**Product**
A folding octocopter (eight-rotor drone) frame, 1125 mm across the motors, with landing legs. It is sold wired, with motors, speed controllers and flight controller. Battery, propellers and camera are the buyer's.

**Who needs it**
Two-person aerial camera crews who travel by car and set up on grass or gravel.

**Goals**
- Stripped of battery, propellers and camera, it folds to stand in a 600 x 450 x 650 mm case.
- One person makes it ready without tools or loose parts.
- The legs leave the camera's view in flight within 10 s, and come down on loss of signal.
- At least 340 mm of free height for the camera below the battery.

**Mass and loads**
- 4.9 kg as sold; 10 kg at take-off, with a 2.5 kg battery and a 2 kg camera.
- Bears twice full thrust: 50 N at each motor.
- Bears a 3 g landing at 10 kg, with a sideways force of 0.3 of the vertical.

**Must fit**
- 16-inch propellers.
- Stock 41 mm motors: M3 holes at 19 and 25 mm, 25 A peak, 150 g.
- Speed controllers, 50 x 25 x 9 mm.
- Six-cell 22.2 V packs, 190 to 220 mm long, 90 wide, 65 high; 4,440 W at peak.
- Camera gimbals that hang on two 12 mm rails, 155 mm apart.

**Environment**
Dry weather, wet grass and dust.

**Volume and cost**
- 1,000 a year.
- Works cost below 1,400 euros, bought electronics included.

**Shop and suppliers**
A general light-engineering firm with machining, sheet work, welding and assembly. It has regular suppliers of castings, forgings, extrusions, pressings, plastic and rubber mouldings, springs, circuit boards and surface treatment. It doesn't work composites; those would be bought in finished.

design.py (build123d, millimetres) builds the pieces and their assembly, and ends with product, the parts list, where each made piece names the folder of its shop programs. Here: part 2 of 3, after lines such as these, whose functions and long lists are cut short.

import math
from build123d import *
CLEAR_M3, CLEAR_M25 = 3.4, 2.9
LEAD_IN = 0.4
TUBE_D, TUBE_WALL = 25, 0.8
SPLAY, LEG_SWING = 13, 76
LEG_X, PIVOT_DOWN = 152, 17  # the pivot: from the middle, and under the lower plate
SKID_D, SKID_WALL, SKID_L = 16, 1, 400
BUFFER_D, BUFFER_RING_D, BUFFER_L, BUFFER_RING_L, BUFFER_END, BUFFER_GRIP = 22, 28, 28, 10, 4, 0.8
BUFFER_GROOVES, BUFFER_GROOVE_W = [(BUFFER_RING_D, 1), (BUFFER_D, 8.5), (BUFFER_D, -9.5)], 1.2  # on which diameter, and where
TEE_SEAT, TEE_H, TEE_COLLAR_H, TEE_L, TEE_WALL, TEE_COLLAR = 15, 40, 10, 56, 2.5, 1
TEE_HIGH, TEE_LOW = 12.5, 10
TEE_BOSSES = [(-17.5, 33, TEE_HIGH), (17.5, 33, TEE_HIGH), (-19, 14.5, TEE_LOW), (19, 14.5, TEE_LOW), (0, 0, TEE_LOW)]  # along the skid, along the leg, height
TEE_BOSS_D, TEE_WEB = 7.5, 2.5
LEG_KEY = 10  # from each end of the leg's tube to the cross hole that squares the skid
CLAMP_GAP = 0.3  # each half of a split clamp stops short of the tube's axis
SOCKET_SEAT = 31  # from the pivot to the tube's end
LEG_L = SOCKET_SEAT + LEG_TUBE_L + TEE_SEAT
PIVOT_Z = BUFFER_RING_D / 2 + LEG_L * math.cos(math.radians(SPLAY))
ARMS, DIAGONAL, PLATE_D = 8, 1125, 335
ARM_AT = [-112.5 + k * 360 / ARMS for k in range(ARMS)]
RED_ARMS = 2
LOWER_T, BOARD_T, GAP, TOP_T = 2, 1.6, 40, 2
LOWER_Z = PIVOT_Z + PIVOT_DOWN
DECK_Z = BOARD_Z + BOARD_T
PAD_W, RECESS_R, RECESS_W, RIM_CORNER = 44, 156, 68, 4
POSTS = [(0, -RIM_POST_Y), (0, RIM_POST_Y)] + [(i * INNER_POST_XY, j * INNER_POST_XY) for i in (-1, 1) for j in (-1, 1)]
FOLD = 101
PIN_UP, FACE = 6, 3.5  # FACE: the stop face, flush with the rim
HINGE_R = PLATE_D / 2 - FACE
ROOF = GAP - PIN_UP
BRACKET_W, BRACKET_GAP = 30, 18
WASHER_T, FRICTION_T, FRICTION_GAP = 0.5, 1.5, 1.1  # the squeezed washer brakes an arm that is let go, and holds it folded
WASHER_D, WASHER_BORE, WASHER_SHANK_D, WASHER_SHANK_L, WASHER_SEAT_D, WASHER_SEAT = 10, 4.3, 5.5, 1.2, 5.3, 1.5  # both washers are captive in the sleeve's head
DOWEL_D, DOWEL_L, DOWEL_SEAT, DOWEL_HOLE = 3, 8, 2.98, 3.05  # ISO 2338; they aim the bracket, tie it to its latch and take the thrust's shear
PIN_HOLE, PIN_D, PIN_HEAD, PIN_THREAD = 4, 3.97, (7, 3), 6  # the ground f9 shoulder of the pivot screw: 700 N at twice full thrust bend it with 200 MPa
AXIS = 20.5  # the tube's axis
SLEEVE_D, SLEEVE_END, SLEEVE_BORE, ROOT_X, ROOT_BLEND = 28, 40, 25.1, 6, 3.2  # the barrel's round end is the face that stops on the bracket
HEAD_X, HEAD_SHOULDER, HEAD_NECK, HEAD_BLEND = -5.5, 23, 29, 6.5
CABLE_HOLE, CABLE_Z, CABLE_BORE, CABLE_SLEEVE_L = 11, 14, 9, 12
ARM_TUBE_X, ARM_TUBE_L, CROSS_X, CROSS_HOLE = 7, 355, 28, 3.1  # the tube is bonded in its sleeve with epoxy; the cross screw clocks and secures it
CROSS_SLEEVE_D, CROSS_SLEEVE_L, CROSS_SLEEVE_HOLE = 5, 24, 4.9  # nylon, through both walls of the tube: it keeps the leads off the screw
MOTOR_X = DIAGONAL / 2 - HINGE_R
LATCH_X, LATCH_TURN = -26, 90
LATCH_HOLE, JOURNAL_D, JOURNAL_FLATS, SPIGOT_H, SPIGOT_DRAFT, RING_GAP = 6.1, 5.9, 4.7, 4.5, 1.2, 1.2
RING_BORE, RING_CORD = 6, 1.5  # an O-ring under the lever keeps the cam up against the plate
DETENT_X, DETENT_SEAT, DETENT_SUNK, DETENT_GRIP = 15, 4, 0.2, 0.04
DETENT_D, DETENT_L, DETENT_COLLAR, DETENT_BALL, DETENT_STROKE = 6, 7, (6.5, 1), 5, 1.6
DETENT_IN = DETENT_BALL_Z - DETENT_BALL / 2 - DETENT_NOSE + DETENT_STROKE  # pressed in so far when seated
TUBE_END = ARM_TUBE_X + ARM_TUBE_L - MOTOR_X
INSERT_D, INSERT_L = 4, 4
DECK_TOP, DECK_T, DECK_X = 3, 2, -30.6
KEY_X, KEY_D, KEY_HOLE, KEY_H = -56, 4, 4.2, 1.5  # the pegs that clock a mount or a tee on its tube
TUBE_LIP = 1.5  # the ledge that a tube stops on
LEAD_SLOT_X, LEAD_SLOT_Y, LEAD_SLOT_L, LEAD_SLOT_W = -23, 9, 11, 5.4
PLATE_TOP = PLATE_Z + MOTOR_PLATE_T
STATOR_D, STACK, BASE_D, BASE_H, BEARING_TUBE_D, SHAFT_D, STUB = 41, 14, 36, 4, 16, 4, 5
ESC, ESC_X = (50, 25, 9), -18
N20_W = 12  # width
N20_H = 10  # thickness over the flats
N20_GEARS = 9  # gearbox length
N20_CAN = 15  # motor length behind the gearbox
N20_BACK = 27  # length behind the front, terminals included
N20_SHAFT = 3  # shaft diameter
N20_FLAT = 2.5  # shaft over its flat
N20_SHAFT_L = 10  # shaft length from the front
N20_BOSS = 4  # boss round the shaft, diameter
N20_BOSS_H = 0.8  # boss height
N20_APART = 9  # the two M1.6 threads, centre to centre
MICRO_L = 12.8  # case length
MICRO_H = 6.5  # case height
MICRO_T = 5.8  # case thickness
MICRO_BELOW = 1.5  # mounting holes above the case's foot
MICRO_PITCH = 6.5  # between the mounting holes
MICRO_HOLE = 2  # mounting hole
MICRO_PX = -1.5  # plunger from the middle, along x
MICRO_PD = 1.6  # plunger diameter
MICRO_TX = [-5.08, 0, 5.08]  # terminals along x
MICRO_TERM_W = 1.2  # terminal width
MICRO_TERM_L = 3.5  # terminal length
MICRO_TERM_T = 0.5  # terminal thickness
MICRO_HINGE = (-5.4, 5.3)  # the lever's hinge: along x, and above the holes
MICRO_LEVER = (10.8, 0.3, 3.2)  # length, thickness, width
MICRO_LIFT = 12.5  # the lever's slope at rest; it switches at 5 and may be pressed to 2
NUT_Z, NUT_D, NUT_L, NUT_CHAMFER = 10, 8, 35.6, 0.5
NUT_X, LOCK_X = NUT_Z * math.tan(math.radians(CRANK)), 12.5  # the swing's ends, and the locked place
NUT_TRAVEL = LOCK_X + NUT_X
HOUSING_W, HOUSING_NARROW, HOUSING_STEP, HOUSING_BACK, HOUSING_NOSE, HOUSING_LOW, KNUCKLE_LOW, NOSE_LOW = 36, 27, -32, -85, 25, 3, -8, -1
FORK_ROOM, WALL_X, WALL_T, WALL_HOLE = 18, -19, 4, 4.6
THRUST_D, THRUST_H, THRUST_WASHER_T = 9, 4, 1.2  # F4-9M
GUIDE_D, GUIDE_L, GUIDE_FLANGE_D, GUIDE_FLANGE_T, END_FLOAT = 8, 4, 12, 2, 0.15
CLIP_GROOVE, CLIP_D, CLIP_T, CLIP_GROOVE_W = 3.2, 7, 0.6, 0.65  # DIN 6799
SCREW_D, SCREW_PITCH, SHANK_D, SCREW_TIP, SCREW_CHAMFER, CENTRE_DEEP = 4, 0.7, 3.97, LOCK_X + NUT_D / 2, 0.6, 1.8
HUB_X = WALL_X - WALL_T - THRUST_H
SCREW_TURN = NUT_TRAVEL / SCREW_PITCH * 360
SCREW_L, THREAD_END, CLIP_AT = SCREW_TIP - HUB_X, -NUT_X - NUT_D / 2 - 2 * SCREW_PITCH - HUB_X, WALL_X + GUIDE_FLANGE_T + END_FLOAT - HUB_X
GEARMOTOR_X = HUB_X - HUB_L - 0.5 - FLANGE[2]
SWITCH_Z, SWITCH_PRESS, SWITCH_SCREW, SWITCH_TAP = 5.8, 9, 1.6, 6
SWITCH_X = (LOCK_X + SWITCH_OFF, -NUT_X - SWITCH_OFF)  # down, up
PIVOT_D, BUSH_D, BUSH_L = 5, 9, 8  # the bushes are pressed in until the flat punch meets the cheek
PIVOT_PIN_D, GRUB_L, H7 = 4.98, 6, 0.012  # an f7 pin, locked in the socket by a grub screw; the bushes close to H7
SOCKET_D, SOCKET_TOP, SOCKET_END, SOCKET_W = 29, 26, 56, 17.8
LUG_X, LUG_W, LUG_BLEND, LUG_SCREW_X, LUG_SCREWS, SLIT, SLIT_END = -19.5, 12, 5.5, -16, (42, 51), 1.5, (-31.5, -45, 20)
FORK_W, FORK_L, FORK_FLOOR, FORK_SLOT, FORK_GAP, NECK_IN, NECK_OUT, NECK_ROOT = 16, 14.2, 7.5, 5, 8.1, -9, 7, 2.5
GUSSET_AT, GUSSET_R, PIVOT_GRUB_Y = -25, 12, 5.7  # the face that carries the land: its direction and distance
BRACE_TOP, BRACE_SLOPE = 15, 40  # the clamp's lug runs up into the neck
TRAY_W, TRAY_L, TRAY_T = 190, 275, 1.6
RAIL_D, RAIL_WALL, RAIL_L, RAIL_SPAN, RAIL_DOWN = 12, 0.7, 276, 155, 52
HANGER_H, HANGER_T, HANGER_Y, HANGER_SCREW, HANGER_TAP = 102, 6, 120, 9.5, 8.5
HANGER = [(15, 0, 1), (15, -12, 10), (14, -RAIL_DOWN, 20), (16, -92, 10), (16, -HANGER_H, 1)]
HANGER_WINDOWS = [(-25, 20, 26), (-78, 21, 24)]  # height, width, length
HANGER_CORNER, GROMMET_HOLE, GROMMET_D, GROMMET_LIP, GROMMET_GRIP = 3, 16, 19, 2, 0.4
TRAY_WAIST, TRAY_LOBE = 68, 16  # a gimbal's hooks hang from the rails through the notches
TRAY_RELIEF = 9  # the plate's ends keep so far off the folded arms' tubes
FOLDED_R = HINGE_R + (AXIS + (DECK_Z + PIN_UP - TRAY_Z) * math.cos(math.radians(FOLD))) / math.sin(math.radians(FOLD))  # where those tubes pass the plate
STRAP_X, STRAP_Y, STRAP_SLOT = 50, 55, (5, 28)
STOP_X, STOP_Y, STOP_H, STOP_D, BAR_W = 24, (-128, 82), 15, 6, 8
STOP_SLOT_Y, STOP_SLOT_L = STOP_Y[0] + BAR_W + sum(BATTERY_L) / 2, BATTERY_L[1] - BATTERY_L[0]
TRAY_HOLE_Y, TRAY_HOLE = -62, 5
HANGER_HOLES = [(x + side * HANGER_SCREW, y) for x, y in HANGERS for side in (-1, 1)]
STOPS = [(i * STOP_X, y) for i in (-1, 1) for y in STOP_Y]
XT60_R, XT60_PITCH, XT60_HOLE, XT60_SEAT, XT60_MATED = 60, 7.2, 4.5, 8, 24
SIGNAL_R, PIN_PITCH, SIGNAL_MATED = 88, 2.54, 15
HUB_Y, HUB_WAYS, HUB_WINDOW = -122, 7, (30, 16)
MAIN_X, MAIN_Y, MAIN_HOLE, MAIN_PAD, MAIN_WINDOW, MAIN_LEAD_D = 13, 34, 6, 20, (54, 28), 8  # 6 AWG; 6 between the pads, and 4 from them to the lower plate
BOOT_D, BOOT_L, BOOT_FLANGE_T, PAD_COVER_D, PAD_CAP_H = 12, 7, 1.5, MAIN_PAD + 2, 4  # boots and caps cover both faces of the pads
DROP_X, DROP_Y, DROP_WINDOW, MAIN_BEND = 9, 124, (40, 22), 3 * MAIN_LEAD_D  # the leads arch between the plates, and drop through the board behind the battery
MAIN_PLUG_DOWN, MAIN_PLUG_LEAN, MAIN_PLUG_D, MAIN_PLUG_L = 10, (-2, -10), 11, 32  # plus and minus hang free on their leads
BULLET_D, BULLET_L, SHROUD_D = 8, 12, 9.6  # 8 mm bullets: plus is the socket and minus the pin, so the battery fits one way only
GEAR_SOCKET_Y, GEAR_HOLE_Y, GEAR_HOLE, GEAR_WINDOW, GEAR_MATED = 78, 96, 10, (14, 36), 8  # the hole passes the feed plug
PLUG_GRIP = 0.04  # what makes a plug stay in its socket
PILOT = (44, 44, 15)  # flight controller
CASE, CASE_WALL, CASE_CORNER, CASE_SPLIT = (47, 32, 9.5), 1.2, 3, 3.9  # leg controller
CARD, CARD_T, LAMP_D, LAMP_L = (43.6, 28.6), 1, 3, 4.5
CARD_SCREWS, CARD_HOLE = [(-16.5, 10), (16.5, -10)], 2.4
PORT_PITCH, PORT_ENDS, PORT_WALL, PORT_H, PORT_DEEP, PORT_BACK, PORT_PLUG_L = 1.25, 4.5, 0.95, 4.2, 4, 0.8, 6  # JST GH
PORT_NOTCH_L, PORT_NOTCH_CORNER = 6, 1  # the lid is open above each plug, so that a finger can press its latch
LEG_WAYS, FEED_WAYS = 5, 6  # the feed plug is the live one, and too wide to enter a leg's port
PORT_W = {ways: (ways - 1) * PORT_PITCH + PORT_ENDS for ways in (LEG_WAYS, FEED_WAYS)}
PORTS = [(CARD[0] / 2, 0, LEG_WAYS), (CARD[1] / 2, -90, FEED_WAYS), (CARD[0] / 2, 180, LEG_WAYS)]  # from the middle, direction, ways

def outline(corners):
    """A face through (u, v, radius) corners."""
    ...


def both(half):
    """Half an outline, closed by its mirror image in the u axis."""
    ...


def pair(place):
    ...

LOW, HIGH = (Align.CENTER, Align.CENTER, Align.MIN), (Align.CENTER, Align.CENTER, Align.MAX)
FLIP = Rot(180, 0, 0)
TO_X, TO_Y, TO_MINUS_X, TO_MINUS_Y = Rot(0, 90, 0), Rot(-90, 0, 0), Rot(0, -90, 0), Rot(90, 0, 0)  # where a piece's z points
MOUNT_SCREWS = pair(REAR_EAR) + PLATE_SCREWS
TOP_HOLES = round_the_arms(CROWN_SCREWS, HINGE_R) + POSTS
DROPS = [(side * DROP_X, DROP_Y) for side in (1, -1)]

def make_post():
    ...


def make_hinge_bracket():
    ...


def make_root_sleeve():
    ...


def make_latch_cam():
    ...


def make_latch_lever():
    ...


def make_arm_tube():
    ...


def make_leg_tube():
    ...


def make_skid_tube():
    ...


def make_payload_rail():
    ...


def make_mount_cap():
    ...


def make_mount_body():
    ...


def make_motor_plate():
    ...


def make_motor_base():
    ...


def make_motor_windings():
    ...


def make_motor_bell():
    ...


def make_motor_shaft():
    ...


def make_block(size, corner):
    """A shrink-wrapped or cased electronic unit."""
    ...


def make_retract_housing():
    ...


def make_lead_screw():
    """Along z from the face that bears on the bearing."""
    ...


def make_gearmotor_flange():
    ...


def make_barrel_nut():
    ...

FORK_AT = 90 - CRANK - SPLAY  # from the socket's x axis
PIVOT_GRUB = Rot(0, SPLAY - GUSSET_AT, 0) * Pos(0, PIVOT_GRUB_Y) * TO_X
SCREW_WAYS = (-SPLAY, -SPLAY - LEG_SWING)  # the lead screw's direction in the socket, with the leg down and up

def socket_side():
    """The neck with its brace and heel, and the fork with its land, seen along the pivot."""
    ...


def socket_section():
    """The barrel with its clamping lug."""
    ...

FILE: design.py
def make_leg_socket():
    fork = Plane.XZ * Rot(0, 0, FORK_AT)
    with BuildPart() as socket:
        extrude(Plane.XZ * outline(socket_side()), SOCKET_W / 2, both=True)
        split(bisect_by=Plane.XY.offset(-SOCKET_TOP))
        with BuildSketch(Plane.XY.offset(-BRACE_TOP)):
            Circle(SOCKET_D)
            add(socket_section(), mode=Mode.SUBTRACT)
        extrude(amount=BRACE_TOP - SOCKET_TOP, mode=Mode.SUBTRACT)  # the brace is flush with the lug
        extrude(Plane.XY.offset(-SOCKET_END) * socket_section(), SOCKET_END - SOCKET_TOP)
        with Locations((0, 0, -SOCKET_SEAT)):
            Cylinder(SLEEVE_BORE / 2, SOCKET_END, align=HIGH, mode=Mode.SUBTRACT)  # for 25 tube
        chamfer(socket.faces().sort_by(Axis.Z)[0].inner_wires()[0].edges(), LEAD_IN)
        with Locations(fork * Pos(NUT_Z - 0.2, 0)):
            Cylinder(FORK_GAP / 2, SOCKET_D, mode=Mode.SUBTRACT)
            Box(FORK_L, FORK_GAP, SOCKET_D, align=(Align.MIN, Align.CENTER, Align.CENTER), mode=Mode.SUBTRACT)  # takes the nut
        with Locations(*[Plane.XZ * Rot(0, 0, angle) * Pos(0, FORK_FLOOR) for angle in SCREW_WAYS]):
            Box(2 * SCREW_TIP + 2, FORK_L, FORK_SLOT, align=(Align.CENTER, Align.MIN, Align.CENTER), mode=Mode.SUBTRACT)  # passes the screw
        Cylinder(PIVOT_D / 2, SOCKET_D, rotation=(90, 0, 0), mode=Mode.SUBTRACT)
        with Locations(PIVOT_GRUB):
            Cylinder(1.5, GUSSET_R + 1, align=LOW, mode=Mode.SUBTRACT)  # M3, locks the pivot
        with Locations(Pos(0, 0, -SOCKET_SEAT - LEG_KEY) * TO_Y):
            Cylinder(CROSS_HOLE / 2, SOCKET_D + 1, mode=Mode.SUBTRACT)
        with BuildSketch(Plane.XZ):
            with Locations((SLIT_END[0], SLIT_END[1] - SLIT_END[2] / 2)):
                SlotCenterToCenter(SLIT_END[2], 2 * SLIT_END[2], rotation=90)
        extrude(amount=SLIT / 2, both=True, mode=Mode.SUBTRACT)  # the saw slit
        with Locations(*[Pos(LUG_SCREW_X, 0, -z) * Rot(90, 0, 0) for z in LUG_SCREWS]):
            Cylinder(1.5, SOCKET_D, align=HIGH, mode=Mode.SUBTRACT)  # M3
            Cylinder(CLEAR_M3 / 2, SOCKET_D, align=LOW, mode=Mode.SUBTRACT)
            with Locations((0, 0, LUG_W / 2)):
                Cylinder(3, SOCKET_D, align=LOW, mode=Mode.SUBTRACT)  # spot face
    return socket.part


def tee_room():
    """The seats for 25 and 16 tube, and the hollow between them."""
    leg, ledge = TUBE_D / 2, TUBE_D / 2 - TUBE_LIP
    with BuildPart() as room:
        with BuildSketch(Plane.YZ):
            Polygon((0, 0), (SKID_D / 2 - TUBE_LIP, 0), (ledge, TEE_SEAT - 3), (ledge, TEE_SEAT - 0.2), (leg, TEE_SEAT), (leg, 2 * TEE_H), (0, 2 * TEE_H), align=None)
        revolve(axis=Axis.Z)
        Cylinder(SKID_D / 2, 2 * TEE_L, rotation=(90, 0, 0))
    return room.part


def make_tee_half():
    """x across the joint, y along the skid, z up the leg."""
    leg, skid, end = TUBE_D / 2 + TEE_WALL, TEE_LOW - 0.2, TEE_L / 2
    joint = Plane.YZ.offset(CLAMP_GAP)
    (y1, z1, _), (y2, z2, _) = TEE_BOSSES[1], TEE_BOSSES[3]
    with BuildPart() as tee:
        with BuildSketch(Plane.YZ):
            Polygon((0, 0), (skid - 1.5, 0), (leg, TEE_SEAT - 2), (leg, TEE_H - TEE_COLLAR_H - 2), (leg + TEE_COLLAR, TEE_H - TEE_COLLAR_H), (leg + TEE_COLLAR, TEE_H - 0.5), (0, TEE_H), align=None)
        revolve(axis=Axis.Z)
        with BuildSketch(Plane.XY):
            Polygon((0, -end), (skid, 0.4 - end), (skid, end - 0.4), (0, end), align=None)
        revolve(axis=Axis.Y)
        split(bisect_by=joint)
        with BuildSketch(joint):
            Polygon((-y2 - 2, 0), (y2 + 2, 0), (y2 + 2, z2), (y1 + 2, z1), (-y1 - 2, z1), (-y2 - 2, z2), align=None)
        extrude(amount=TEE_WEB, taper=2)
        for y, z, high in TEE_BOSSES:
            with BuildSketch(joint):
                with Locations((y, z)):
                    Circle(TEE_BOSS_D / 2)
            extrude(amount=high - CLAMP_GAP, taper=1)
        add(tee_room(), mode=Mode.SUBTRACT)
        with Locations(Pos(TUBE_D / 2 - KEY_H, 0, TEE_SEAT + LEG_KEY) * TO_X):
            Cylinder(KEY_D / 2, KEY_H + 1, align=LOW)
        with Locations(*[Pos(0, y, z) * Rot(0, 90, 0) for y, z, _ in TEE_BOSSES]):
            Cone(CLEAR_M3 / 2 - 0.1, CLEAR_M3 / 2 + 0.15, TEE_HIGH, align=LOW, mode=Mode.SUBTRACT)
    return tee.part


def make_skid_buffer():
    """Along z from the ring's middle, closed at +z."""
    r, ring, half, bore = BUFFER_D / 2, BUFFER_RING_D / 2, BUFFER_L / 2, (SKID_D - BUFFER_GRIP) / 2
    with BuildPart() as buffer:
        revolve(Plane.XZ * outline([(0, half, 0), (r, half, 3), (r, BUFFER_RING_L / 2, 0.5), (ring, BUFFER_RING_L / 2, 2), (ring, -BUFFER_RING_L / 2, 2), (r, -BUFFER_RING_L / 2, 0.5),
                                    (r, -half, 1), (bore, -half, 1), (bore, half - BUFFER_END, 0), (0, half - BUFFER_END, 0)]), Axis.Z)
        for diameter, z in BUFFER_GROOVES:
            with Locations((0, 0, z)):
                Torus(diameter / 2 + 0.1, BUFFER_GROOVE_W / 2, mode=Mode.SUBTRACT)
    return buffer.part


# ---------------------------------------------------------------- tray
def hanger_face():
    with BuildSketch() as face:
        add(outline(HANGER + [(-x, z, r) for x, z, r in reversed(HANGER)]))
        with Locations((0, -RAIL_DOWN)):
            Circle(GROMMET_HOLE / 2, mode=Mode.SUBTRACT)
        for z, width, length in HANGER_WINDOWS:
            with Locations((0, z)):
                RectangleRounded(width, length, HANGER_CORNER, mode=Mode.SUBTRACT)
    return face.sketch


def make_tray_hanger():
    with BuildPart() as hanger:
        extrude(Plane.XZ * hanger_face(), HANGER_T / 2, both=True)
        with Locations(Plane.XY, Plane.XY.offset(-HANGER_H).reverse()), GridLocations(2 * HANGER_SCREW, 0, 2, 1):
            Hole(1.5, HANGER_TAP)  # M3
    return hanger.part


def make_battery_plate():
    wide, end, step = TRAY_W / 2, TRAY_L / 2, TRAY_W / 2 - TRAY_WAIST
    quarter = [(wide, end, 4), (wide, HANGER_Y - TRAY_LOBE, 4), (TRAY_WAIST, HANGER_Y - TRAY_LOBE - step, 4), (TRAY_WAIST, TRAY_LOBE + step, 4), (wide, TRAY_LOBE, 4)]
    side = both(quarter)
    with BuildPart() as plate:
        with BuildSketch():
            add(outline(side + [(-x, -y, r) for x, y, r in side]))
            with PolarLocations(FOLDED_R, ARMS, ARM_AT[0]):
                Circle(TUBE_D / 2 + TRAY_RELIEF, mode=Mode.SUBTRACT)
            fillet([corner for corner in vertices() if math.isclose(abs(corner.Y), end) and abs(corner.X) < wide - 2 * RIM_CORNER], RIM_CORNER)
            with GridLocations(2 * STRAP_X, 2 * STRAP_Y, 2, 2):
                SlotOverall(STRAP_SLOT[1], STRAP_SLOT[0], rotation=90, mode=Mode.SUBTRACT)  # for 25 wide battery straps
            with Locations(*HANGER_HOLES, *STOPS[::2]):
                Circle(CLEAR_M3 / 2, mode=Mode.SUBTRACT)
            with Locations((-STOP_X, STOP_SLOT_Y), (STOP_X, STOP_SLOT_Y)):
                SlotCenterToCenter(STOP_SLOT_L, CLEAR_M3, rotation=90, mode=Mode.SUBTRACT)
            with Locations((0, TRAY_HOLE_Y)):
                Circle(TRAY_HOLE / 2, mode=Mode.SUBTRACT)
        extrude(amount=TRAY_T)
    return plate.part


def make_stop_bar():
    with BuildPart() as bar:
        with BuildSketch():
            SlotCenterToCenter(2 * STOP_X, BAR_W)
            with GridLocations(2 * STOP_X, 0, 2, 1):
                Circle(CLEAR_M3 / 2, mode=Mode.SUBTRACT)
        extrude(amount=TRAY_T)
    return bar.part


def make_rail_grommet():
    with BuildPart() as grommet:
        with Locations((0, 0, (HANGER_T + GROMMET_LIP) / 2), (0, 0, -(HANGER_T + GROMMET_LIP) / 2)):
            Cylinder(GROMMET_D / 2, GROMMET_LIP)
        fillet(grommet.edges().filter_by(GeomType.CIRCLE), 0.8)
        Cylinder((GROMMET_HOLE + GROMMET_GRIP) / 2, HANGER_T)
        Hole((RAIL_D - GROMMET_GRIP) / 2)
    return grommet.part


def make_rail_cap():
    with BuildPart() as cap:
        with Locations((0, 0, 1.5)):
            Cylinder(RAIL_D / 2 + 1.5, 13, align=HIGH)
        fillet(cap.edges().group_by(Axis.Z)[-1], 1.5)
        Cylinder((RAIL_D - GROMMET_GRIP) / 2, 13, align=HIGH, mode=Mode.SUBTRACT)
    return cap.part


# ---------------------------------------------------------------- leg controller; z from the face that is taped under the lower plate
def port_places():
    return [Rot(0, 0, angle) * Pos(reach, 0, CASE_SPLIT) for reach, angle, _ in PORTS]


def port_notch(ways):
    with BuildPart() as notch:
        with BuildSketch():
            with Locations((1, 0)):
                RectangleRounded(PORT_NOTCH_L, PORT_W[ways] + 1, PORT_NOTCH_CORNER)
        extrude(amount=CASE[2] - CASE_SPLIT, taper=3)
    return notch.part


def port_notches():
    return [place * port_notch(ways) for place, (_, _, ways) in zip(port_places(), PORTS)]


def make_case_base():
    floor = CASE_SPLIT - CARD_T
    with BuildPart() as base:
        with BuildSketch(Plane.XY.offset(CASE_SPLIT)):
            RectangleRounded(*CASE[:2], CASE_CORNER)
        extrude(amount=-CASE_SPLIT, taper=1.5)
        with BuildSketch(Plane.XY.offset(CASE_SPLIT)):
            RectangleRounded(CASE[0] - 2 * CASE_WALL, CASE[1] - 2 * CASE_WALL, CASE_CORNER - CASE_WALL)
        extrude(amount=CASE_WALL - CASE_SPLIT, taper=1.5, mode=Mode.SUBTRACT)
        with Locations(*CARD_SCREWS):
            Cone(3.5, 3.3, floor, align=LOW)
            Cone(2.4, 2.3, 1.9, align=LOW, mode=Mode.SUBTRACT)  # sinks the screw's head
            Hole(CARD_HOLE / 2)
    return base.part


def make_case_lid():
    high = CASE[2] - CASE_SPLIT
    with BuildPart() as lid:
        with BuildSketch(Plane.XY.offset(CASE_SPLIT)):
            RectangleRounded(*CASE[:2], CASE_CORNER)
        extrude(amount=high, taper=1.5)
        with BuildSketch(Plane.XY.offset(CASE_SPLIT)):
            RectangleRounded(CASE[0] - 2 * CASE_WALL, CASE[1] - 2 * CASE_WALL, CASE_CORNER - CASE_WALL)
        extrude(amount=high - CASE_WALL, taper=1.5, mode=Mode.SUBTRACT)
        add(port_notches(), mode=Mode.SUBTRACT)
        with Locations(*[(x, y, CASE_SPLIT) for x, y in CARD_SCREWS]):
            Cone(2.2, 2.35, high - CASE_WALL, align=LOW)
            Cylinder(0.85, high - 0.9, align=LOW, mode=Mode.SUBTRACT)  # pilot for a 2.2 tapping screw
        Hole(LAMP_D / 2)  # for the lamp's light pipe
    return lid.part


def make_leg_board():
    with BuildPart() as board:
        with BuildSketch():
            RectangleRounded(*CARD, 1.5)
            with Locations(*CARD_SCREWS):
                Circle(CARD_HOLE / 2, mode=Mode.SUBTRACT)
        extrude(amount=CARD_T)
    return board.part


# ---------------------------------------------------------------- bought connectors
def xt60_outline(length, width):
    """Keyed by two cut corners."""
    return outline([(-width / 2, -length / 2, 0), (width / 2, -length / 2, 0), (width / 2, length / 2 - width / 3, 0), (width / 6, length / 2, 0), (-width / 6, length / 2, 0), (-width / 2, length / 2 - width / 3, 0)])


def make_xt60_socket():
    with BuildPart() as socket:
        extrude(xt60_outline(15.6, 8.2), XT60_SEAT)
        extrude(xt60_outline(13.6 + PLUG_GRIP, 6.2 + PLUG_GRIP), 2 * XT60_SEAT - 1)
        with Locations(*pair((0, XT60_PITCH / 2))):
            Cylinder(XT60_HOLE / 2 - 0.1, BOARD_T + 1, align=HIGH)  # solder cups
    return socket.part


def make_xt60_plug():
    with BuildPart() as plug:
        extrude(xt60_outline(15.6, 8.2), XT60_MATED - XT60_SEAT)
        extrude(xt60_outline(13.6, 6.2), XT60_SEAT - 1, mode=Mode.SUBTRACT)
    return plug.part


def make_shrouded_socket(size, mouth):
    """A header with its mouth at +z and a key in one long wall."""
    with BuildPart() as socket:
        Box(*size, align=LOW)
        with Locations((0, 0, size[2])):
            Box(*mouth, align=HIGH, mode=Mode.SUBTRACT)
            with Locations((size[0] / 2, 0)):
                Box(size[0] - mouth[0] + 0.2, mouth[1] / 4, mouth[2], align=HIGH, mode=Mode.SUBTRACT)
    return socket.part


def make_keyed_plug(mouth, length):
    with BuildPart() as plug:
        Box(mouth[0] + PLUG_GRIP, mouth[1] + PLUG_GRIP, length, align=LOW)
        with Locations((mouth[0] / 2, 0)):
            Box(1, mouth[1] / 4 - 0.2, mouth[2], align=LOW)
    return plug.part


SIGNAL_SOCKET, SIGNAL_MOUTH = (5.8, 9.4, 7), (4.2, 7.8, 5)
GEAR_SOCKET, GEAR_MOUTH = (4.5, 9.9, 6), (3.2, 8.8, 4.5)  # JST PH, four ways: no throttle plug enters it
HUB_SOCKET, HUB_MOUTH = (9, 25.4, 9), (6.4, 22.8, 6.5)
PORT_SOCKET, FEED_SOCKET = ((PORT_H, PORT_W[ways], PORT_DEEP) for ways in (LEG_WAYS, FEED_WAYS))
PORT_MOUTH, FEED_MOUTH = ((2.8, PORT_W[ways] - 2 * PORT_WALL, 3) for ways in (LEG_WAYS, FEED_WAYS))


def make_plus_plug():
    with BuildPart() as plug:
        Cylinder(MAIN_PLUG_D / 2, MAIN_PLUG_L - BULLET_L, align=LOW)
        chamfer(plug.edges().filter_by(GeomType.CIRCLE), LEAD_IN)
        Cylinder(SHROUD_D / 2 - 0.1, MAIN_PLUG_L, align=LOW)
        with Locations((0, 0, MAIN_PLUG_L)):
            Hole(BULLET_D / 2, BULLET_L)
    return plug.part


def make_minus_plug():
    with BuildPart() as plug:
        Cylinder(MAIN_PLUG_D / 2, MAIN_PLUG_L, align=LOW)
        chamfer(plug.edges().filter_by(GeomType.CIRCLE), LEAD_IN)
        with Locations((0, 0, MAIN_PLUG_L)):
            Hole(SHROUD_D / 2, BULLET_L)
        Cylinder(BULLET_D / 2, MAIN_PLUG_L - 1, align=LOW)
    return plug.part


def make_pad_cap():
    """Hollow over the solder joint."""
    with BuildPart() as cap:
        Cylinder(PAD_COVER_D / 2, PAD_CAP_H, align=LOW)
        fillet(cap.edges().group_by(Axis.Z)[-1], 1.5)
        Cylinder(BOOT_D / 2, PAD_CAP_H - BOOT_FLANGE_T, align=LOW, mode=Mode.SUBTRACT)
    return cap.part


# ---------------------------------------------------------------- other bought parts
def make_n20_motor():
    end = -N20_GEARS - N20_CAN
    with BuildPart() as motor:
        Box(N20_W, N20_H, 1.5, align=HIGH)  # front plate
        with Locations((0, 0, -N20_GEARS + 1)):
            Box(N20_W, N20_H, 1, align=HIGH)
        with Locations((N20_W / 2 - 1.1, 1.1 - N20_H / 2, -0.5), (1.1 - N20_W / 2, N20_H / 2 - 1.1, -0.5)):
            Cylinder(1, N20_GEARS - 1, align=HIGH)  # posts between the plates
        with Locations((-1.8, -1.8, 0.8 - N20_GEARS)):
            Cylinder(2.9, 3.2, align=LOW)  # a middle gear
        Cylinder(N20_BOSS / 2, N20_BOSS_H, align=LOW)
        Cylinder(N20_SHAFT / 2 + 0.03, 4, mode=Mode.SUBTRACT)
        with Locations((-N20_APART / 2, 0, 0), (N20_APART / 2, 0, 0)):
            Cylinder(0.8, 4, mode=Mode.SUBTRACT)
        with BuildSketch(Plane.XY.offset(-N20_GEARS)):
            Circle(N20_W / 2)
            Rectangle(N20_W + 1, N20_H, mode=Mode.INTERSECT)
        extrude(amount=-N20_CAN)
        with Locations((0, 0, end)):
            Cylinder(2.5, 1, align=HIGH)  # rear bearing
        with Locations((-4, 0, end), (4, 0, end)):
            Box(0.4, 1.8, 3, align=HIGH)  # terminals
    return motor.part


def make_n20_shaft():
    with BuildPart() as shaft:
        with Locations((0, 0, -4.5)):
            Cylinder(N20_SHAFT / 2, N20_SHAFT_L + 4.5, align=LOW)
        with Locations((0, N20_FLAT - N20_SHAFT / 2, N20_BOSS_H + 0.2)):
            Box(N20_SHAFT, N20_SHAFT, N20_SHAFT_L, align=(Align.CENTER, Align.MIN, Align.MIN), mode=Mode.SUBTRACT)
        with BuildSketch(Plane.XY.offset(-4.5)):
            Circle(3.3)
            with PolarLocations(3.5, 22):
                Rectangle(0.9, 0.5)  # teeth of the last gear
        extrude(amount=2.8)
    return shaft.part

def make_micro_case():
    top = MICRO_H - MICRO_BELOW
    with BuildPart() as case:
        with Locations((0, top - MICRO_H / 2, MICRO_T / 2)):
            Box(MICRO_L, MICRO_H, MICRO_T)
        chamfer(case.edges().filter_by(Axis.Z), 0.4)
        with Locations((-MICRO_PITCH / 2, 0, MICRO_T / 2), (MICRO_PITCH / 2, 0, MICRO_T / 2)):
            Cylinder(MICRO_HOLE / 2, MICRO_T, mode=Mode.SUBTRACT)
        with Locations((MICRO_PX, top - 1.4, MICRO_T / 2)):
            Box(MICRO_PD + 0.9, 2.8, MICRO_PD + 0.1, mode=Mode.SUBTRACT)  # the plunger's guide
        with Locations((*MICRO_HINGE, MICRO_T / 2)):
            Cylinder(0.65, MICRO_LEVER[2] + 0.2, mode=Mode.SUBTRACT)  # groove for the lever's hinge
        with BuildSketch(Plane.XY.offset(MICRO_T - 1.2)):
            with Locations((0, top - MICRO_H / 2)):
                Rectangle(MICRO_L, MICRO_H)
                Rectangle(MICRO_L - 0.4, MICRO_H - 0.4, mode=Mode.SUBTRACT)
        extrude(amount=0.15, mode=Mode.SUBTRACT)  # joint of case and cover
    return case.part


def make_micro_lever():
    under = (MICRO_PX - MICRO_HINGE[0]) * math.tan(math.radians(MICRO_LIFT)) + MICRO_HINGE[1]
    foot = MICRO_H - MICRO_BELOW - 1
    with BuildPart() as lever:
        with Locations(Location((*MICRO_HINGE, MICRO_T / 2), (0, 0, MICRO_LIFT))):
            Cylinder(0.6, MICRO_LEVER[2])  # rolled end, the hinge
            with Locations((MICRO_LEVER[0] / 2, 0, 0)):
                Box(*MICRO_LEVER)
        with Locations(Location((MICRO_PX, (under - 0.1 + foot) / 2, MICRO_T / 2), (90, 0, 0))):
            Cylinder(MICRO_PD / 2, under - 0.1 - foot)  # the plunger, which follows the lever
    return lever.part


def make_micro_terminals():
    with BuildPart() as tabs:
        with Locations(*[(x, -MICRO_BELOW - MICRO_TERM_L / 2, MICRO_T / 2) for x in MICRO_TX]):
            Box(MICRO_TERM_T, MICRO_TERM_L, MICRO_TERM_W)
    return tabs.part


def make_ring(bore, outside, length):
    """A washer, bush, spacer, grommet or bearing race."""
    with BuildPart() as ring:
        Cylinder(outside / 2, length, align=LOW)
        Hole(bore / 2)
    return ring.part


def make_flanged_ring(bore, outside, length, flange_d, flange_t):
    """A flanged bush, shoulder washer or boot; the flange seats on z = 0."""
    with BuildPart() as ring:
        Cylinder(flange_d / 2, flange_t, align=LOW)
        Cylinder(outside / 2, length, align=HIGH)
        Hole(bore / 2)
    return ring.part


def make_latch_ring():
    with BuildPart() as ring:
        Torus((RING_BORE + RING_CORD) / 2, RING_CORD / 2)
    return ring.part


def make_detent_body():
    """Along z from its nose."""
    with BuildPart() as body:
        Cylinder(DETENT_D / 2, DETENT_L, align=LOW)
        chamfer(body.edges().group_by(Axis.Z)[-1], LEAD_IN)
        Cylinder(DETENT_COLLAR[0] / 2, DETENT_COLLAR[1], align=LOW)
        Cylinder(DETENT_BALL / 2 + 0.03, DETENT_L - 0.6, align=LOW, mode=Mode.SUBTRACT)
    return body.part


def make_detent_ball():
    with BuildPart() as ball:
        Sphere(DETENT_BALL / 2)
    return ball.part


def make_clip():
    """DIN 6799, open toward +y."""
    with BuildPart() as clip:
        with BuildSketch():
            Circle(CLIP_D / 2)
            Circle(CLIP_GROOVE / 2, mode=Mode.SUBTRACT)
            Rectangle(0.85 * CLIP_GROOVE, CLIP_D, align=(Align.CENTER, Align.MIN), mode=Mode.SUBTRACT)
        extrude(amount=CLIP_T)
    return clip.part


def make_pivot_screw():
    """A shoulder screw, from under its head."""
    with BuildPart() as screw:
        Cylinder(PIN_HEAD[0] / 2, PIN_HEAD[1], align=LOW)
        Cylinder(PIN_D / 2, BRACKET_W, align=HIGH)
        chamfer(screw.edges().group_by(Axis.Z)[0] + screw.edges().group_by(Axis.Z)[-1], 0.2)
        Cylinder(1.5, BRACKET_W + PIN_THREAD, align=HIGH)  # M3
        chamfer(screw.edges().group_by(Axis.Z)[0], LEAD_IN)
        with BuildSketch(Plane.XY.offset(PIN_HEAD[1])):
            RegularPolygon(1, 6, major_radius=False)
        extrude(amount=-PIN_HEAD[1] / 2, mode=Mode.SUBTRACT)
    return screw.part


def make_insert():
    with BuildPart() as insert:
        Cylinder(INSERT_D / 2, INSERT_L, align=HIGH)
        Hole(1.5)
    return insert.part


def make_dowel(d, length):
    with BuildPart() as dowel:
        Cylinder(d / 2, length, align=LOW)
        chamfer(dowel.edges().filter_by(GeomType.CIRCLE), d / 10)
    return dowel.part


def make_screw(d, length, head):
    """head: "cap" (ISO 4762), "button" (ISO 7380), "pan" (tapping) or "none" (ISO 4026)."""
    wide, high, key = {"cap": (1.5 * d + 1, d, 0.8 * d), "button": (1.9 * d, 0.55 * d, 0.65 * d), "pan": (1.9 * d, 0.8 * d, 0.6 * d), "none": (d, 0, d / 2)}[head]
    if head == "cap" and d < 3:
        wide = 1.8 * d
    with BuildPart() as screw:
        if high:
            Cylinder(wide / 2, high, align=LOW)
            fillet(screw.edges().group_by(Axis.Z)[-1], high * (0.1 if head == "cap" else 0.8))
        Cylinder(d / 2, length, align=HIGH)
        chamfer(screw.edges().group_by(Axis.Z)[0], 0.12 * d)
        with BuildSketch(Plane.XY.offset(high)):
            RegularPolygon(key / 2, 6, major_radius=False)
        extrude(amount=-0.4 * d, mode=Mode.SUBTRACT)
    return screw.part


def make_nut(d, flats, high, collar=0):
    with BuildPart() as nut:
        with BuildSketch():
            RegularPolygon(flats / 2, 6, major_radius=False)
        extrude(amount=high)
        if collar:
            Cylinder(flats / 2 - 0.15, high + collar, align=LOW)  # holds the nylon ring
        Hole(d / 2)
    return nut.part


# ---------------------------------------------------------------- places
HINGES = [Rot(0, 0, a) * Pos(HINGE_R, 0, DECK_Z + PIN_UP) for a in ARM_AT]
ARM_PLACES = [hinge * Rot(0, FOLD, 0) for hinge in HINGES]
MOUNTS = [arm * Pos(MOTOR_X, 0, AXIS) for arm in ARM_PLACES]
MOTORS = [mount * Pos(0, 0, PLATE_TOP) for mount in MOUNTS]
CAMS = [hinge * Pos(LATCH_X, 0, ROOF) for hinge in HINGES]
LEVERS = [cam * Pos(0, 0, TOP_T + RING_GAP) for cam in CAMS]
SPOKES = [Rot(0, 0, a) * Pos(0, 0, DECK_Z) for a in ARM_AT]
SIGNAL_SOCKETS = [spoke * Pos(SIGNAL_R, 0) for spoke in SPOKES]
GEAR_PLACE = Pos(0, GEAR_SOCKET_Y, DECK_Z) * Rot(0, 0, 90)
HUB = Pos(0, HUB_Y, DECK_Z) * Rot(0, 0, 90)
RETRACTS = [Rot(0, 0, a) * Pos(LEG_X, 0, PIVOT_Z) for a in (0, 180)]
LEGS = [retract * Rot(0, -SPLAY, 0) for retract in RETRACTS]
TEES = [leg * Pos(0, 0, -LEG_L) for leg in LEGS]
ALONG_SCREW = Location(Plane((0, 0, NUT_Z), x_dir=(0, 1, 0), z_dir=(1, 0, 0)))
SCREWS = [retract * Pos(HUB_X, 0) * ALONG_SCREW for retract in RETRACTS]
GEARMOTORS = [retract * Pos(GEARMOTOR_X, 0) * ALONG_SCREW for retract in RETRACTS]
REAR = (1, -1)  # which cheek of each retract faces aft
SWITCHES = [retract * Location(Plane((x, rear * (HOUSING_W + MICRO_T) / 2, SWITCH_Z), x_dir=(0, 0, 1), z_dir=(0, -side, 0))) * Pos(0, 0, -MICRO_T / 2)
            for retract, rear in zip(RETRACTS, REAR) for x, side in zip(SWITCH_X, (1, -1))]  # down, up
LEVER_HINGE = Pos(*MICRO_HINGE, MICRO_T / 2)
SWITCH_LEVERS = [switch * LEVER_HINGE for switch in SWITCHES]
BUFFER_Y = SKID_L / 2 + BUFFER_END - BUFFER_L / 2
CONTROLLER = Pos(0, 0, LOWER_Z) * FLIP
PORT_PLACES = [CONTROLLER * place * Pos(-PORT_DEEP - PORT_BACK, 0, PORT_H / 2) * TO_X for place in port_places()]
LEG_PORTS, FEED_PORT = PORT_PLACES[::2], PORT_PLACES[1]
MAIN_PLUGS = [Pos(x, y, LOWER_Z - MAIN_PLUG_DOWN) * Rot(0, lean, 0) * FLIP for (x, y), lean in zip(DROPS, MAIN_PLUG_LEAN)]


def spot(place, x=0, y=0, z=0):
    return [round(v, 4) for v in (place * Pos(x, y, z)).position]


def way(place, x, y, z):
    return [round(v, 6) for v in ((place * Pos(x, y, z)).position - place.position).normalized()]


def some(name, k=0, each=1):
    """The copies that belong to the k-th arm or leg."""
    return [f"{name}-{k * each + i + 1}" for i in range(each)]


def one(name, k=0):
    return f"{name}-{k + 1}"


def coloured(name, k):
    return one(f"Red {name.lower()}", k) if k < RED_ARMS else one(name, k - RED_ARMS)


def lead(d, colour, *stations):
    """A cable through (body, place, point, direction) stations."""
    return {"d": d, "finish": f"{colour} rubber", "through": [[body, spot(place, *point), way(place, *direction)] for body, place, point, direction in stations]}


def arm_leads(k):
    """Supply and throttle from the board through the hinge and the tube to the speed controller, and the motor's three phases."""
    arm, level, mount, spoke, hinge = f"arm {k + 1}", ARM_PLACES[k], MOUNTS[k], SPOKES[k], HINGES[k]
    out, up = (1, 0, 0), (0, 0, 1)
    esc_z = DECK_TOP - DECK_T - ESC[2] / 2
    leads = []
    for side, colour in ((1, "black"), (-1, "red")):
        y = side * XT60_PITCH / 2
        leads.append(lead(3, colour, ("frame", spoke, (XT60_R, y, XT60_MATED), up), ("frame", spoke, (XT60_R + 11, y, XT60_MATED + 11), out),
                          ("frame", hinge, (-48, y, 16), (1, 0, -0.15)), (arm, level, (HEAD_X, side * 2, CABLE_Z - 0.5), out), (arm, level, (ARM_TUBE_X, side * 2, CABLE_Z - 0.5), out),
                          (arm, level, (CROSS_X, side * CROSS_SLEEVE_D, CABLE_Z + 2), out), (arm, mount, (TUBE_END, y, esc_z), out), (arm, mount, (ESC_X, y, esc_z), out)))
    leads.append(lead(1.6, "black", ("frame", spoke, (SIGNAL_R, 0, SIGNAL_MATED), up), ("frame", spoke, (SIGNAL_R + 7, 0, SIGNAL_MATED + 7), out),
                      ("frame", hinge, (-48, 0, 16), out), (arm, level, (HEAD_X, 0, CABLE_Z + 2.5), out), (arm, level, (ARM_TUBE_X, 0, CABLE_Z + 2.5), out),
                      (arm, level, (CROSS_X, CROSS_SLEEVE_D, AXIS), out), (arm, mount, (TUBE_END, 0, esc_z), out), (arm, mount, (ESC_X, 0, esc_z), out)))
    for y, colour in ((-LEAD_SLOT_Y, "red"), (LEAD_SLOT_Y - 1, "yellow"), (LEAD_SLOT_Y + 1, "black")):
        root = -math.sqrt((BASE_D / 2) ** 2 - y * y)
        leads.append(lead(1.8, colour, (arm, mount, (root, y, PLATE_TOP + 3), (-1, 0, 0)), (arm, mount, (ESC_X - 6.5, y, DECK_TOP - 1.5), (0, 0, -1)),
                          (arm, mount, (ESC_X, y, -5), out)))
    return leads


def leg_leads(k):
    """From the leg controller's plug to the gearmotor and to both end switches."""
    retract, port = RETRACTS[k], LEG_PORTS[k]
    plug, outside, over = PORT_DEEP + 3, REAR[k] * (HOUSING_W + MICRO_T) / 2, PIVOT_DOWN - 2
    down, up = (x + side * (MICRO_BELOW + MICRO_TERM_L) for x, side in zip(SWITCH_X, (1, -1)))  # the terminals' ends
    leads = [lead(2, "black", ("frame", port, (0, -2, plug), (0, 0, 1)), ("frame", retract, (HOUSING_BACK, 0, NUT_Z), (1, 0, 0)), ("frame", retract, (GEARMOTOR_X - N20_BACK, 0, NUT_Z), (1, 0, 0))),
             lead(1.4, "black", ("frame", port, (0, 0.8, plug), (0, 0, 1)), ("frame", retract, (HOUSING_BACK + 15, outside, NUT_Z), (1, 0, 0)), ("frame", retract, (up, outside, SWITCH_Z), (1, 0, 0))),
             lead(1.4, "black", ("frame", port, (0, 2.6, plug), (0, 0, 1)), ("frame", retract, (HOUSING_BACK + 15, outside, over), (1, 0, 0)), ("frame", retract, (down, outside, over), (1, 0, 0)),
                  ("frame", retract, (down + 4.6, outside, (over + SWITCH_Z) / 2), (0, 0, -1)), ("frame", retract, (down, outside, SWITCH_Z), (-1, 0, 0)))]
    return leads


def centre_leads():
    deck, under = Pos(0, 0, DECK_Z), Pos(0, 0, LOWER_Z)
    up, aft, down, crown = (0, 0, 1), (0, 1, 0), (0, 0, -1), BOOT_L + MAIN_BEND
    leads = [lead(MAIN_LEAD_D, colour, ("frame", deck, (side * MAIN_X, MAIN_Y, 0), up), ("frame", deck, (side * MAIN_X, MAIN_Y, BOOT_L), up),
                  ("frame", deck, (side * DROP_X, MAIN_Y + MAIN_BEND, crown), aft), ("frame", deck, (side * DROP_X, DROP_Y - MAIN_BEND, crown), aft),
                  ("frame", deck, (side * DROP_X, DROP_Y, BOOT_L), down), ("frame", under, (side * DROP_X, DROP_Y, 0), down), ("frame", plug, (0, 0, 0), up))
             for side, colour, plug in zip((1, -1), ("red", "black"), MAIN_PLUGS)]
    leads.append(lead(4, "black", ("frame", deck, (0, HUB_Y + HUB_MOUTH[0] / 2, 11.5), (0, 1, 0)), ("frame", deck, (0, -PILOT[1] / 2, 9), (0, 1, 0))))
    leads.append(lead(2, "black", ("frame", deck, (0, GEAR_SOCKET_Y, GEAR_MATED), (0, 0, 1)), ("frame", deck, (0, (GEAR_SOCKET_Y + GEAR_HOLE_Y) / 2, GEAR_MATED + 9), (0, 1, 0)),
                      ("frame", deck, (0, GEAR_HOLE_Y, GEAR_MATED), (0, 0, -1)), ("frame", under, (0, GEAR_HOLE_Y, 2), (0, 0, -1)), ("frame", under, (0, GEAR_HOLE_Y - 8, -6), (0, -1, 0)),
                      ("frame", FEED_PORT, (0, 0, PORT_DEEP + 3), (0, 0, -1))))
    return leads


ARM_PARTS = [("Root sleeve", 1), ("Hinge grommet", 1), ("Arm tube", 1), ("Cross screw", 1), ("Cross nut", 1), ("Cross sleeve", 1), ("Pivot washer", 1), ("Friction washer", 1),
             ("Insert", len(MOUNT_SCREWS)), ("Clamp screw", 2), ("Plate screw", 4), ("Motor plate", 1), ("Motor screw", 4), ("Motor base", 1), ("Motor windings", 1), ("Speed controller", 1)]
LEG_PARTS = [("Leg socket", 1), ("Leg pivot", 1), ("Pivot grub screw", 1), ("Socket screw", 2), ("Leg tube", 1), ("Tee half", 2), ("Upper tee screw", 2), ("Lower tee screw", 3), ("Tee nut", 5),
             ("Leg cross screw", 1), ("Leg cross nut", 1), ("Skid tube", 1), ("Front buffer", 1), ("Rear buffer", 1)]
SCREW_PARTS = ["Lead screw", "Hub screw", "Screw clip", "Thrust bearing race", "Gearmotor shaft"]
SIDES = ["right", "left"]


def moving_bodies():
    bodies = {"frame": ["Lower plate-1"]}
    for k in range(ARMS):
        bodies[f"arm {k + 1}"] = [copy for name, each in ARM_PARTS for copy in some(name, k, each)] + [coloured("Mount body", k), coloured("Mount cap", k)]
        bodies[f"rotor {k + 1}"] = [one("Motor bell", k), one("Motor shaft", k)]
        bodies[f"latch {k + 1}"] = [one("Latch cam", k), one("Latch lever", k), one("Lever screw", k), one("Detent body", k)]
        bodies[f"detent {k + 1}"] = [one("Detent ball", k)]
    for k, side in enumerate(SIDES):
        bodies[f"{side} leg"] = [copy for name, each in LEG_PARTS for copy in some(name, k, each)]
        bodies[f"{side} nut"] = [one("Barrel nut", k)]
        bodies[f"{side} screw"] = [one(name, k) for name in SCREW_PARTS]
        bodies[f"{side} down switch"], bodies[f"{side} up switch"] = [one("Switch lever", 2 * k)], [one("Switch lever", 2 * k + 1)]
    return bodies


def all_joints():
    joints = []
    for k in range(ARMS):
        n = k + 1
        joints += [
            {"name": f"latch {n}", "type": "hinge", "on": "frame", "moves": f"latch {n}", "at": spot(CAMS[k]), "axis": [0, 0, 1], "range": [0, LATCH_TURN],
             "holds_by": [one("Detent ball", k), "Top plate-1"]},
            {"name": f"detent {n}", "type": "slide", "on": f"latch {n}", "moves": f"detent {n}", "at": spot(LEVERS[k], DETENT_X), "axis": [0, 0, 1], "range": [-DETENT_IN, DETENT_STROKE - DETENT_IN]},
            {"name": f"fold {n}", "type": "hinge", "on": "frame", "moves": f"arm {n}", "at": spot(HINGES[k]), "axis": way(HINGES[k], 0, -1, 0), "range": [0, FOLD],
             "after": {f"latch {n}": LATCH_TURN}, "holds_by": [one("Friction washer", k), one("Hinge bracket", k)]},
            {"name": f"rotor {n}", "type": "hinge", "on": f"arm {n}", "moves": f"rotor {n}", "at": spot(MOTORS[k]), "axis": way(MOTORS[k], 0, 0, 1)}]
    for k, side in enumerate(SIDES):
        place = RETRACTS[k]
        joints += [
            {"name": f"{side} leg", "type": "hinge", "on": "frame", "moves": f"{side} leg", "at": spot(place), "axis": way(place, 0, -1, 0), "range": [0, LEG_SWING], "lifted": True},
            {"name": f"{side} nut", "type": "slide", "on": "frame", "moves": f"{side} nut", "at": spot(place, LOCK_X, 0, NUT_Z), "axis": way(place, -1, 0, 0), "range": [0, NUT_TRAVEL], "lifted": True},
            {"name": f"{side} screw", "type": "hinge", "on": "frame", "moves": f"{side} screw", "at": spot(SCREWS[k]), "axis": way(place, 1, 0, 0), "range": [0, SCREW_TURN], "lifted": True}]
        joints += [{"name": f"{side} {end} switch", "type": "hinge", "on": "frame", "moves": f"{side} {end} switch", "at": spot(lever), "axis": way(lever, 0, 0, 1), "range": span}
                   for end, lever, span in zip(("down", "up"), SWITCH_LEVERS[2 * k:], ([-1, SWITCH_PRESS], [-SWITCH_PRESS - 1, 0]))]
    return joints


def all_joins():
    joins = [["Hub header-1", "Power board-1", "solder"], ["Hub plug-1", "Hub header-1", "press"], ["Flight controller-1", "Power board-1", "glue"], ["Case base-1", "Lower plate-1", "glue"],
             ["Light pipe-1", "Case lid-1", "glue"], *[[cover, "Power board-1", "glue"] for cover in some("Lead boot", 0, 2) + some("Pad cap", 0, 2)],
             ["Gear socket-1", "Power board-1", "solder"], ["Gear plug-1", "Gear socket-1", "press"], *[[grommet, "Power board-1", "press"] for grommet in some("Drop grommet", 0, 2)]]
    for k in range(ARMS):
        joins += [[coloured("Mount cap", k), one("Arm tube", k), "clamp"], [coloured("Mount body", k), one("Arm tube", k), "clamp"], [one("Speed controller", k), coloured("Mount body", k), "glue"],
                  [one("Hinge grommet", k), one("Root sleeve", k), "press"], [one("Power socket", k), "Power board-1", "solder"], [one("Power plug", k), one("Power socket", k), "press"]]
        joins += [[insert, coloured("Mount body", k), "press"] for insert in some("Insert", k, len(MOUNT_SCREWS))]
        joins += [[one("Arm tube", k), one("Root sleeve", k), "glue"], [one("Cross sleeve", k), one("Arm tube", k), "press"], [one("Detent body", k), one("Latch lever", k), "press"]]
        joins += [[one(washer, k), one("Root sleeve", k), "press"] for washer in ("Pivot washer", "Friction washer")]
        joins += [[dowel, one("Hinge bracket", k), "press"] for dowel in some("Bracket dowel", k, 4)]
        joins += [[one("Signal socket", k), "Power board-1", "solder"], [one("Signal plug", k), one("Signal socket", k), "press"]]
    for k in range(len(LEG_PORTS)):
        joins += [[one("Leg port", k), "Leg board-1", "solder"], [one("Leg plug", k), one("Leg port", k), "press"]]
    joins += [["Feed port-1", "Leg board-1", "solder"], ["Feed plug-1", "Feed port-1", "press"]]
    for k in range(2):
        housing = one("Retract housing", k)
        joins += [[one("Leg socket", k), one("Leg tube", k), "clamp"], [one("Screw bush", k), housing, "press"],
                  [one("Screw clip", k), one("Lead screw", k), "snap"],
                  [one("Front buffer", k), one("Skid tube", k), "press"], [one("Rear buffer", k), one("Skid tube", k), "press"]]
        joins += [[half, one("Leg tube", k), "clamp"] for half in some("Tee half", k, 2)]
        joins += [[copy, housing, "press"] for copy in some("Pivot bush", k, 2) + some("Lead grommet", k)]
        joins += [[copy, one("Payload rail", k), "press"] for copy in some("Rail grommet", k, 2) + some("Rail cap", k, 2)]
        joins += [[grommet, hanger, "press"] for grommet, hanger in zip(some("Rail grommet", k, 2), some("Tray hanger", k, 2))]
    return joins


def put(copies, direction=None, travel=None, **more):
    step = {"put": [copies] if isinstance(copies, str) else copies, **more}
    return {**step, "from": direction, "travel": travel} if direction else step


UP, DOWN = [0, 0, 1], [0, 0, -1]


def bracket_steps(k):
    dowels = some("Bracket dowel", k, 4)
    return [{"group": f"bracket {k + 1}", "steps": [put(one("Hinge bracket", k)), put(dowels[:2], DOWN, 10), put(dowels[2:], UP, 10)]}, put(f"@bracket {k + 1}", UP, 30)]


def lever_steps(k):
    return [{"group": f"lever {k + 1}", "steps": [put(one("Latch lever", k)), put([one("Detent body", k), one("Detent ball", k)], DOWN, 12)]}, put(f"@lever {k + 1}", UP, 20)]


def arm_steps(k):
    mount, hinge = MOUNTS[k], HINGES[k]
    top, under, inward = way(mount, 0, 0, 1), way(mount, 0, 0, -1), way(mount, -1, 0, 0)
    motor = [put(one("Motor plate", k)), put([one(name, k) for name in ("Motor base", "Motor windings", "Motor bell", "Motor shaft")], top, 20), put(some("Motor screw", k, 4), under, 15)]
    arm = [put(coloured("Mount body", k)), put(some("Insert", k, len(MOUNT_SCREWS)), under, 20), put(one("Speed controller", k), under, 30), put(one("Arm tube", k), top, 40), put(coloured("Mount cap", k), top, 30),
           put(some("Clamp screw", k, 2), top, 30), {"group": f"motor {k + 1}", "steps": motor}, put(f"@motor {k + 1}", top, 30), put(some("Plate screw", k, 4), top, 50),
           put(one("Cross sleeve", k), top, 30), put(one("Root sleeve", k), inward, 50), put(one("Hinge grommet", k), inward, 30), put(one("Cross screw", k), top, 45), put(one("Cross nut", k), under, 15),
           put(one("Pivot washer", k), way(hinge, 0, -1, 0), 10), put(one("Friction washer", k), way(hinge, 0, 1, 0), 10)]
    return [{"group": f"arm {k + 1}", "steps": arm}, put(f"@arm {k + 1}", way(hinge, 1, 0, 0), 120),
            put(one("Pivot screw", k), way(hinge, 0, -1, 0), 45), put(one("Pivot nut", k), way(hinge, 0, 1, 0), 12)]


def leg_steps(k):
    place, leg, n = RETRACTS[k], LEGS[k], k + 1
    out, back, front = way(place, 1, 0, 0), way(place, 0, 1, 0), way(place, 0, -1, 0)
    bushes, halves, aft = some("Pivot bush", k, 2), some("Tee half", k, 2), [0, 1, 0]
    scaled = lambda direction, length: [length * v for v in direction]
    screw = [put(one("Lead screw", k)), put([one("Thrust bearing race", k), one("Thrust bearing seat", k)], out, SCREW_L)]
    motor = [put([one("Gearmotor", k), one("Gearmotor shaft", k)]), put(one("Gearmotor flange", k), out, 15), put(some("Flange screw", k, 2), out, 15)]
    retract = [put(one("Retract housing", k)), put(bushes[0], front, 15), put(bushes[1], back, 15), put(one("Screw bush", k), out, 55),
               put(one("Barrel nut", k), front, 50), {"group": f"screw {n}", "steps": screw}, put(f"@screw {n}", path=[scaled(out, WALL_X - WALL_T - SCREW_TIP - 0.5), scaled(UP, 20)]),
               put(one("Screw clip", k), UP, 20), {"group": f"gearmotor {n}", "steps": motor}, put(f"@gearmotor {n}", path=[scaled(out, -7), scaled(UP, 20)]), put(one("Hub screw", k), UP, 20), put(one("Flange grub screw", k), back, 20),
               put(one("Leg socket", k), DOWN, 35), put(one("Leg pivot", k), front, 45), put(one("Pivot grub screw", k), way(leg * PIVOT_GRUB, 0, 0, 1), 20),
               *[put([one(f"Switch {part}", 2 * k + i) for part in ("case", "lever", "terminals")], aft, 20) for i in range(2)], put(one("Switch guard", k), aft, 15),
               put(some("Switch screw", k, 4), aft, 20), put(one("Lead grommet", k), way(place, -1, 0, 0), 10)]
    foot = [put(halves[0]), put(one("Skid tube", k), way(leg, -1, 0, 0), 30), put(one("Leg tube", k), way(leg, -1, 0, 0), 30), put(halves[1], way(leg, -1, 0, 0), 30),
            put(some("Upper tee screw", k, 2) + some("Lower tee screw", k, 3), way(leg, 1, 0, 0), 40), put(some("Tee nut", k, 5), way(leg, -1, 0, 0), 15),
            put(one("Front buffer", k), [0, -1, 0], 35), put(one("Rear buffer", k), [0, 1, 0], 35)]
    return [{"group": f"retract {n}", "steps": retract}, put(f"@retract {n}", DOWN, 30), put(some("Retract screw", k, 4), UP, 20),
            {"group": f"foot {n}", "steps": foot}, put(f"@foot {n}", way(leg, 0, 0, -1), 35), put(one("Leg cross screw", k), front, 45), put(one("Leg cross nut", k), back, 15),
            put(some("Socket screw", k, 2), front, 30)]


def assembly_order():
    board = [put("Power board-1"), put(some("Power socket", 0, ARMS) + some("Signal socket", 0, ARMS) + some("Lead boot", 0, 2) + ["Gear socket-1", "Hub header-1"], UP, 20),
             put(some("Pad cap", 0, 2), DOWN, 15), put(some("Drop grommet", 0, 2), UP, 15)]
    controller = [put("Leg board-1"), put(some("Leg port", 0, 2) + ["Feed port-1"], DOWN, 10), put("Case lid-1", DOWN, 15), put("Light pipe-1", DOWN, 10), put("Case base-1", UP, 15), put(some("Case screw", 0, 2), UP, 15)]
    tray = [put("Battery plate-1"), put(some("Tray hanger", 0, 4) + some("Stop post", 0, 4), UP, 20), put(some("Tray screw", 0, 8) + some("Stop screw", 0, 4), DOWN, 15),
            put(some("Stop bar", 0, 2), UP, 15), put(some("Stop screw", 1, 4), UP, 15), put(some("Rail grommet", 0, 4), [0, -1, 0], 20), put(some("Payload rail", 0, 2), [0, -1, 0], RAIL_L + 10),
            put(["Rail cap-1", "Rail cap-3"], [0, -1, 0], 20), put(["Rail cap-2", "Rail cap-4"], [0, 1, 0], 20)]
    top = [put("Top plate-1"), put(some("Latch cam", 0, ARMS), DOWN, 20), put(some("Latch ring", 0, ARMS), UP, 15), *[step for k in range(ARMS) for step in lever_steps(k)],
           put(some("Lever screw", 0, ARMS), UP, 25)]
    return [put("Lower plate-1"), {"group": "board", "steps": board}, put("@board", UP, 20), *[step for k in range(ARMS) for step in bracket_steps(k)], put(some("Post", 0, len(POSTS)), UP, 30),
            put(some("Foot screw", 0, 2 * ARMS) + some("Lower post screw", 0, len(POSTS)), DOWN, 20), *leg_steps(0), *leg_steps(1),
            {"group": "leg controller", "steps": controller}, put("@leg controller", DOWN, 20), *[put(one("Leg plug", k), way(place, 0, 0, 1), 12) for k, place in enumerate(LEG_PORTS)],
            put("Feed plug-1", way(FEED_PORT, 0, 0, 1), 12),
            {"group": "tray", "steps": tray}, put("@tray", DOWN, 30), put(some("Hanger screw", 0, 8), UP, 20), put("Flight controller-1", UP, 40),
            *[step for k in range(ARMS) for step in arm_steps(k)], put(some("Power plug", 0, ARMS) + some("Signal plug", 0, ARMS) + ["Gear plug-1", "Hub plug-1"], UP, 40),
            put(["Plus plug-1", "Minus plug-1"], [0, 1, 0], 60), {"group": "top", "steps": top}, put("@top", UP, 30), put(some("Top screw", 0, len(TOP_HOLES)), UP, 20)]


def made(name, material, finish, **more):
    return {"folder": name.lower().replace(" ", "_"), "material": material, "finish": finish, **more}


def bought(name, material, finish, grams, **more):
    return {"bought": name, "material": material, "finish": finish, "grams": grams, **more}


def thread(male, d, pitch, start, end):
    return {"male": male, "d": d, "pitch": pitch, "from": list(start), "to": list(end)}


if __name__ == "__main__":
    post, bracket, sleeve, arm_tube, cam, lever = make_post(), make_hinge_bracket(), make_root_sleeve(), make_arm_tube(), make_latch_cam(), make_latch_lever()
    mount_body, mount_cap, motor_plate = make_mount_body(), make_mount_cap(), make_motor_plate()
    motor_base, windings, bell, motor_shaft, esc = make_motor_base(), make_motor_windings(), make_motor_bell(), make_motor_shaft(), make_block(ESC, 2)
    housing, lead_screw, barrel_nut, socket = make_retract_housing(), make_lead_screw(), make_barrel_nut(), make_leg_socket()
    gearmotor, gearmotor_shaft, switch_case, switch_lever, terminals = make_n20_motor(), make_n20_shaft(), make_micro_case(), make_micro_lever(), make_micro_terminals()
    leg_tube, tee, skid, buffer = make_leg_tube(), make_tee_half(), make_skid_tube(), make_skid_buffer()
    hanger, rail, grommet, rail_cap, bar = make_tray_hanger(), make_payload_rail(), make_rail_grommet(), make_rail_cap(), make_stop_bar()
    xt60_socket, xt60_plug, pad_cap = make_xt60_socket(), make_xt60_plug(), make_pad_cap()
    signal_socket, signal_plug = make_shrouded_socket(SIGNAL_SOCKET, SIGNAL_MOUTH), make_keyed_plug(SIGNAL_MOUTH, SIGNAL_MATED - SIGNAL_SOCKET[2] + SIGNAL_MOUTH[2])
    port, port_plug = make_shrouded_socket(PORT_SOCKET, PORT_MOUTH), make_keyed_plug(PORT_MOUTH, PORT_PLUG_L)
    feed_port, feed_plug = make_shrouded_socket(FEED_SOCKET, FEED_MOUTH), make_keyed_plug(FEED_MOUTH, PORT_PLUG_L)
    button6, button8, button10, button35 = (make_screw(3, length, "button") for length in (6, 8, 10, 35))
    cap12, cap25, cap30 = (make_screw(3, length, "cap") for length in (12, 25, 30))
    lever_screw, flange_screw, hub_screw, grub, tapping = make_screw(2.5, 8, "cap"), make_screw(1.6, 5, "cap"), make_screw(2, 3, "none"), make_screw(3, GRUB_L, "none"), make_screw(2.2, 6.5, "pan")
    locknut, clip, insert, spacer = make_nut(3, 5.5, 2.4, 1.6), make_clip(), make_insert(), make_ring(3, STOP_D, STOP_H)
    washer, friction_washer = (make_flanged_ring(WASHER_BORE, WASHER_SHANK_D, WASHER_SHANK_L, WASHER_D, thick) for thick in (WASHER_T, FRICTION_T))
    pivot_screw, dowel, cross_sleeve = make_pivot_screw(), make_dowel(DOWEL_D, DOWEL_L), make_ring(3.2, CROSS_SLEEVE_D, CROSS_SLEEVE_L)
    latch_ring, detent, ball, bush = make_latch_ring(), make_detent_body(), make_detent_ball(), make_ring(PIVOT_D + H7, BUSH_D, BUSH_L)
    race, seat = make_ring(SCREW_D, THRUST_D, THRUST_H - THRUST_WASHER_T), make_ring(SCREW_D + 0.2, THRUST_D, THRUST_WASHER_T)
    flange, screw_bush = make_gearmotor_flange(), make_flanged_ring(SCREW_D + H7, GUIDE_D, GUIDE_L - GUIDE_FLANGE_T, GUIDE_FLANGE_D, GUIDE_FLANGE_T)
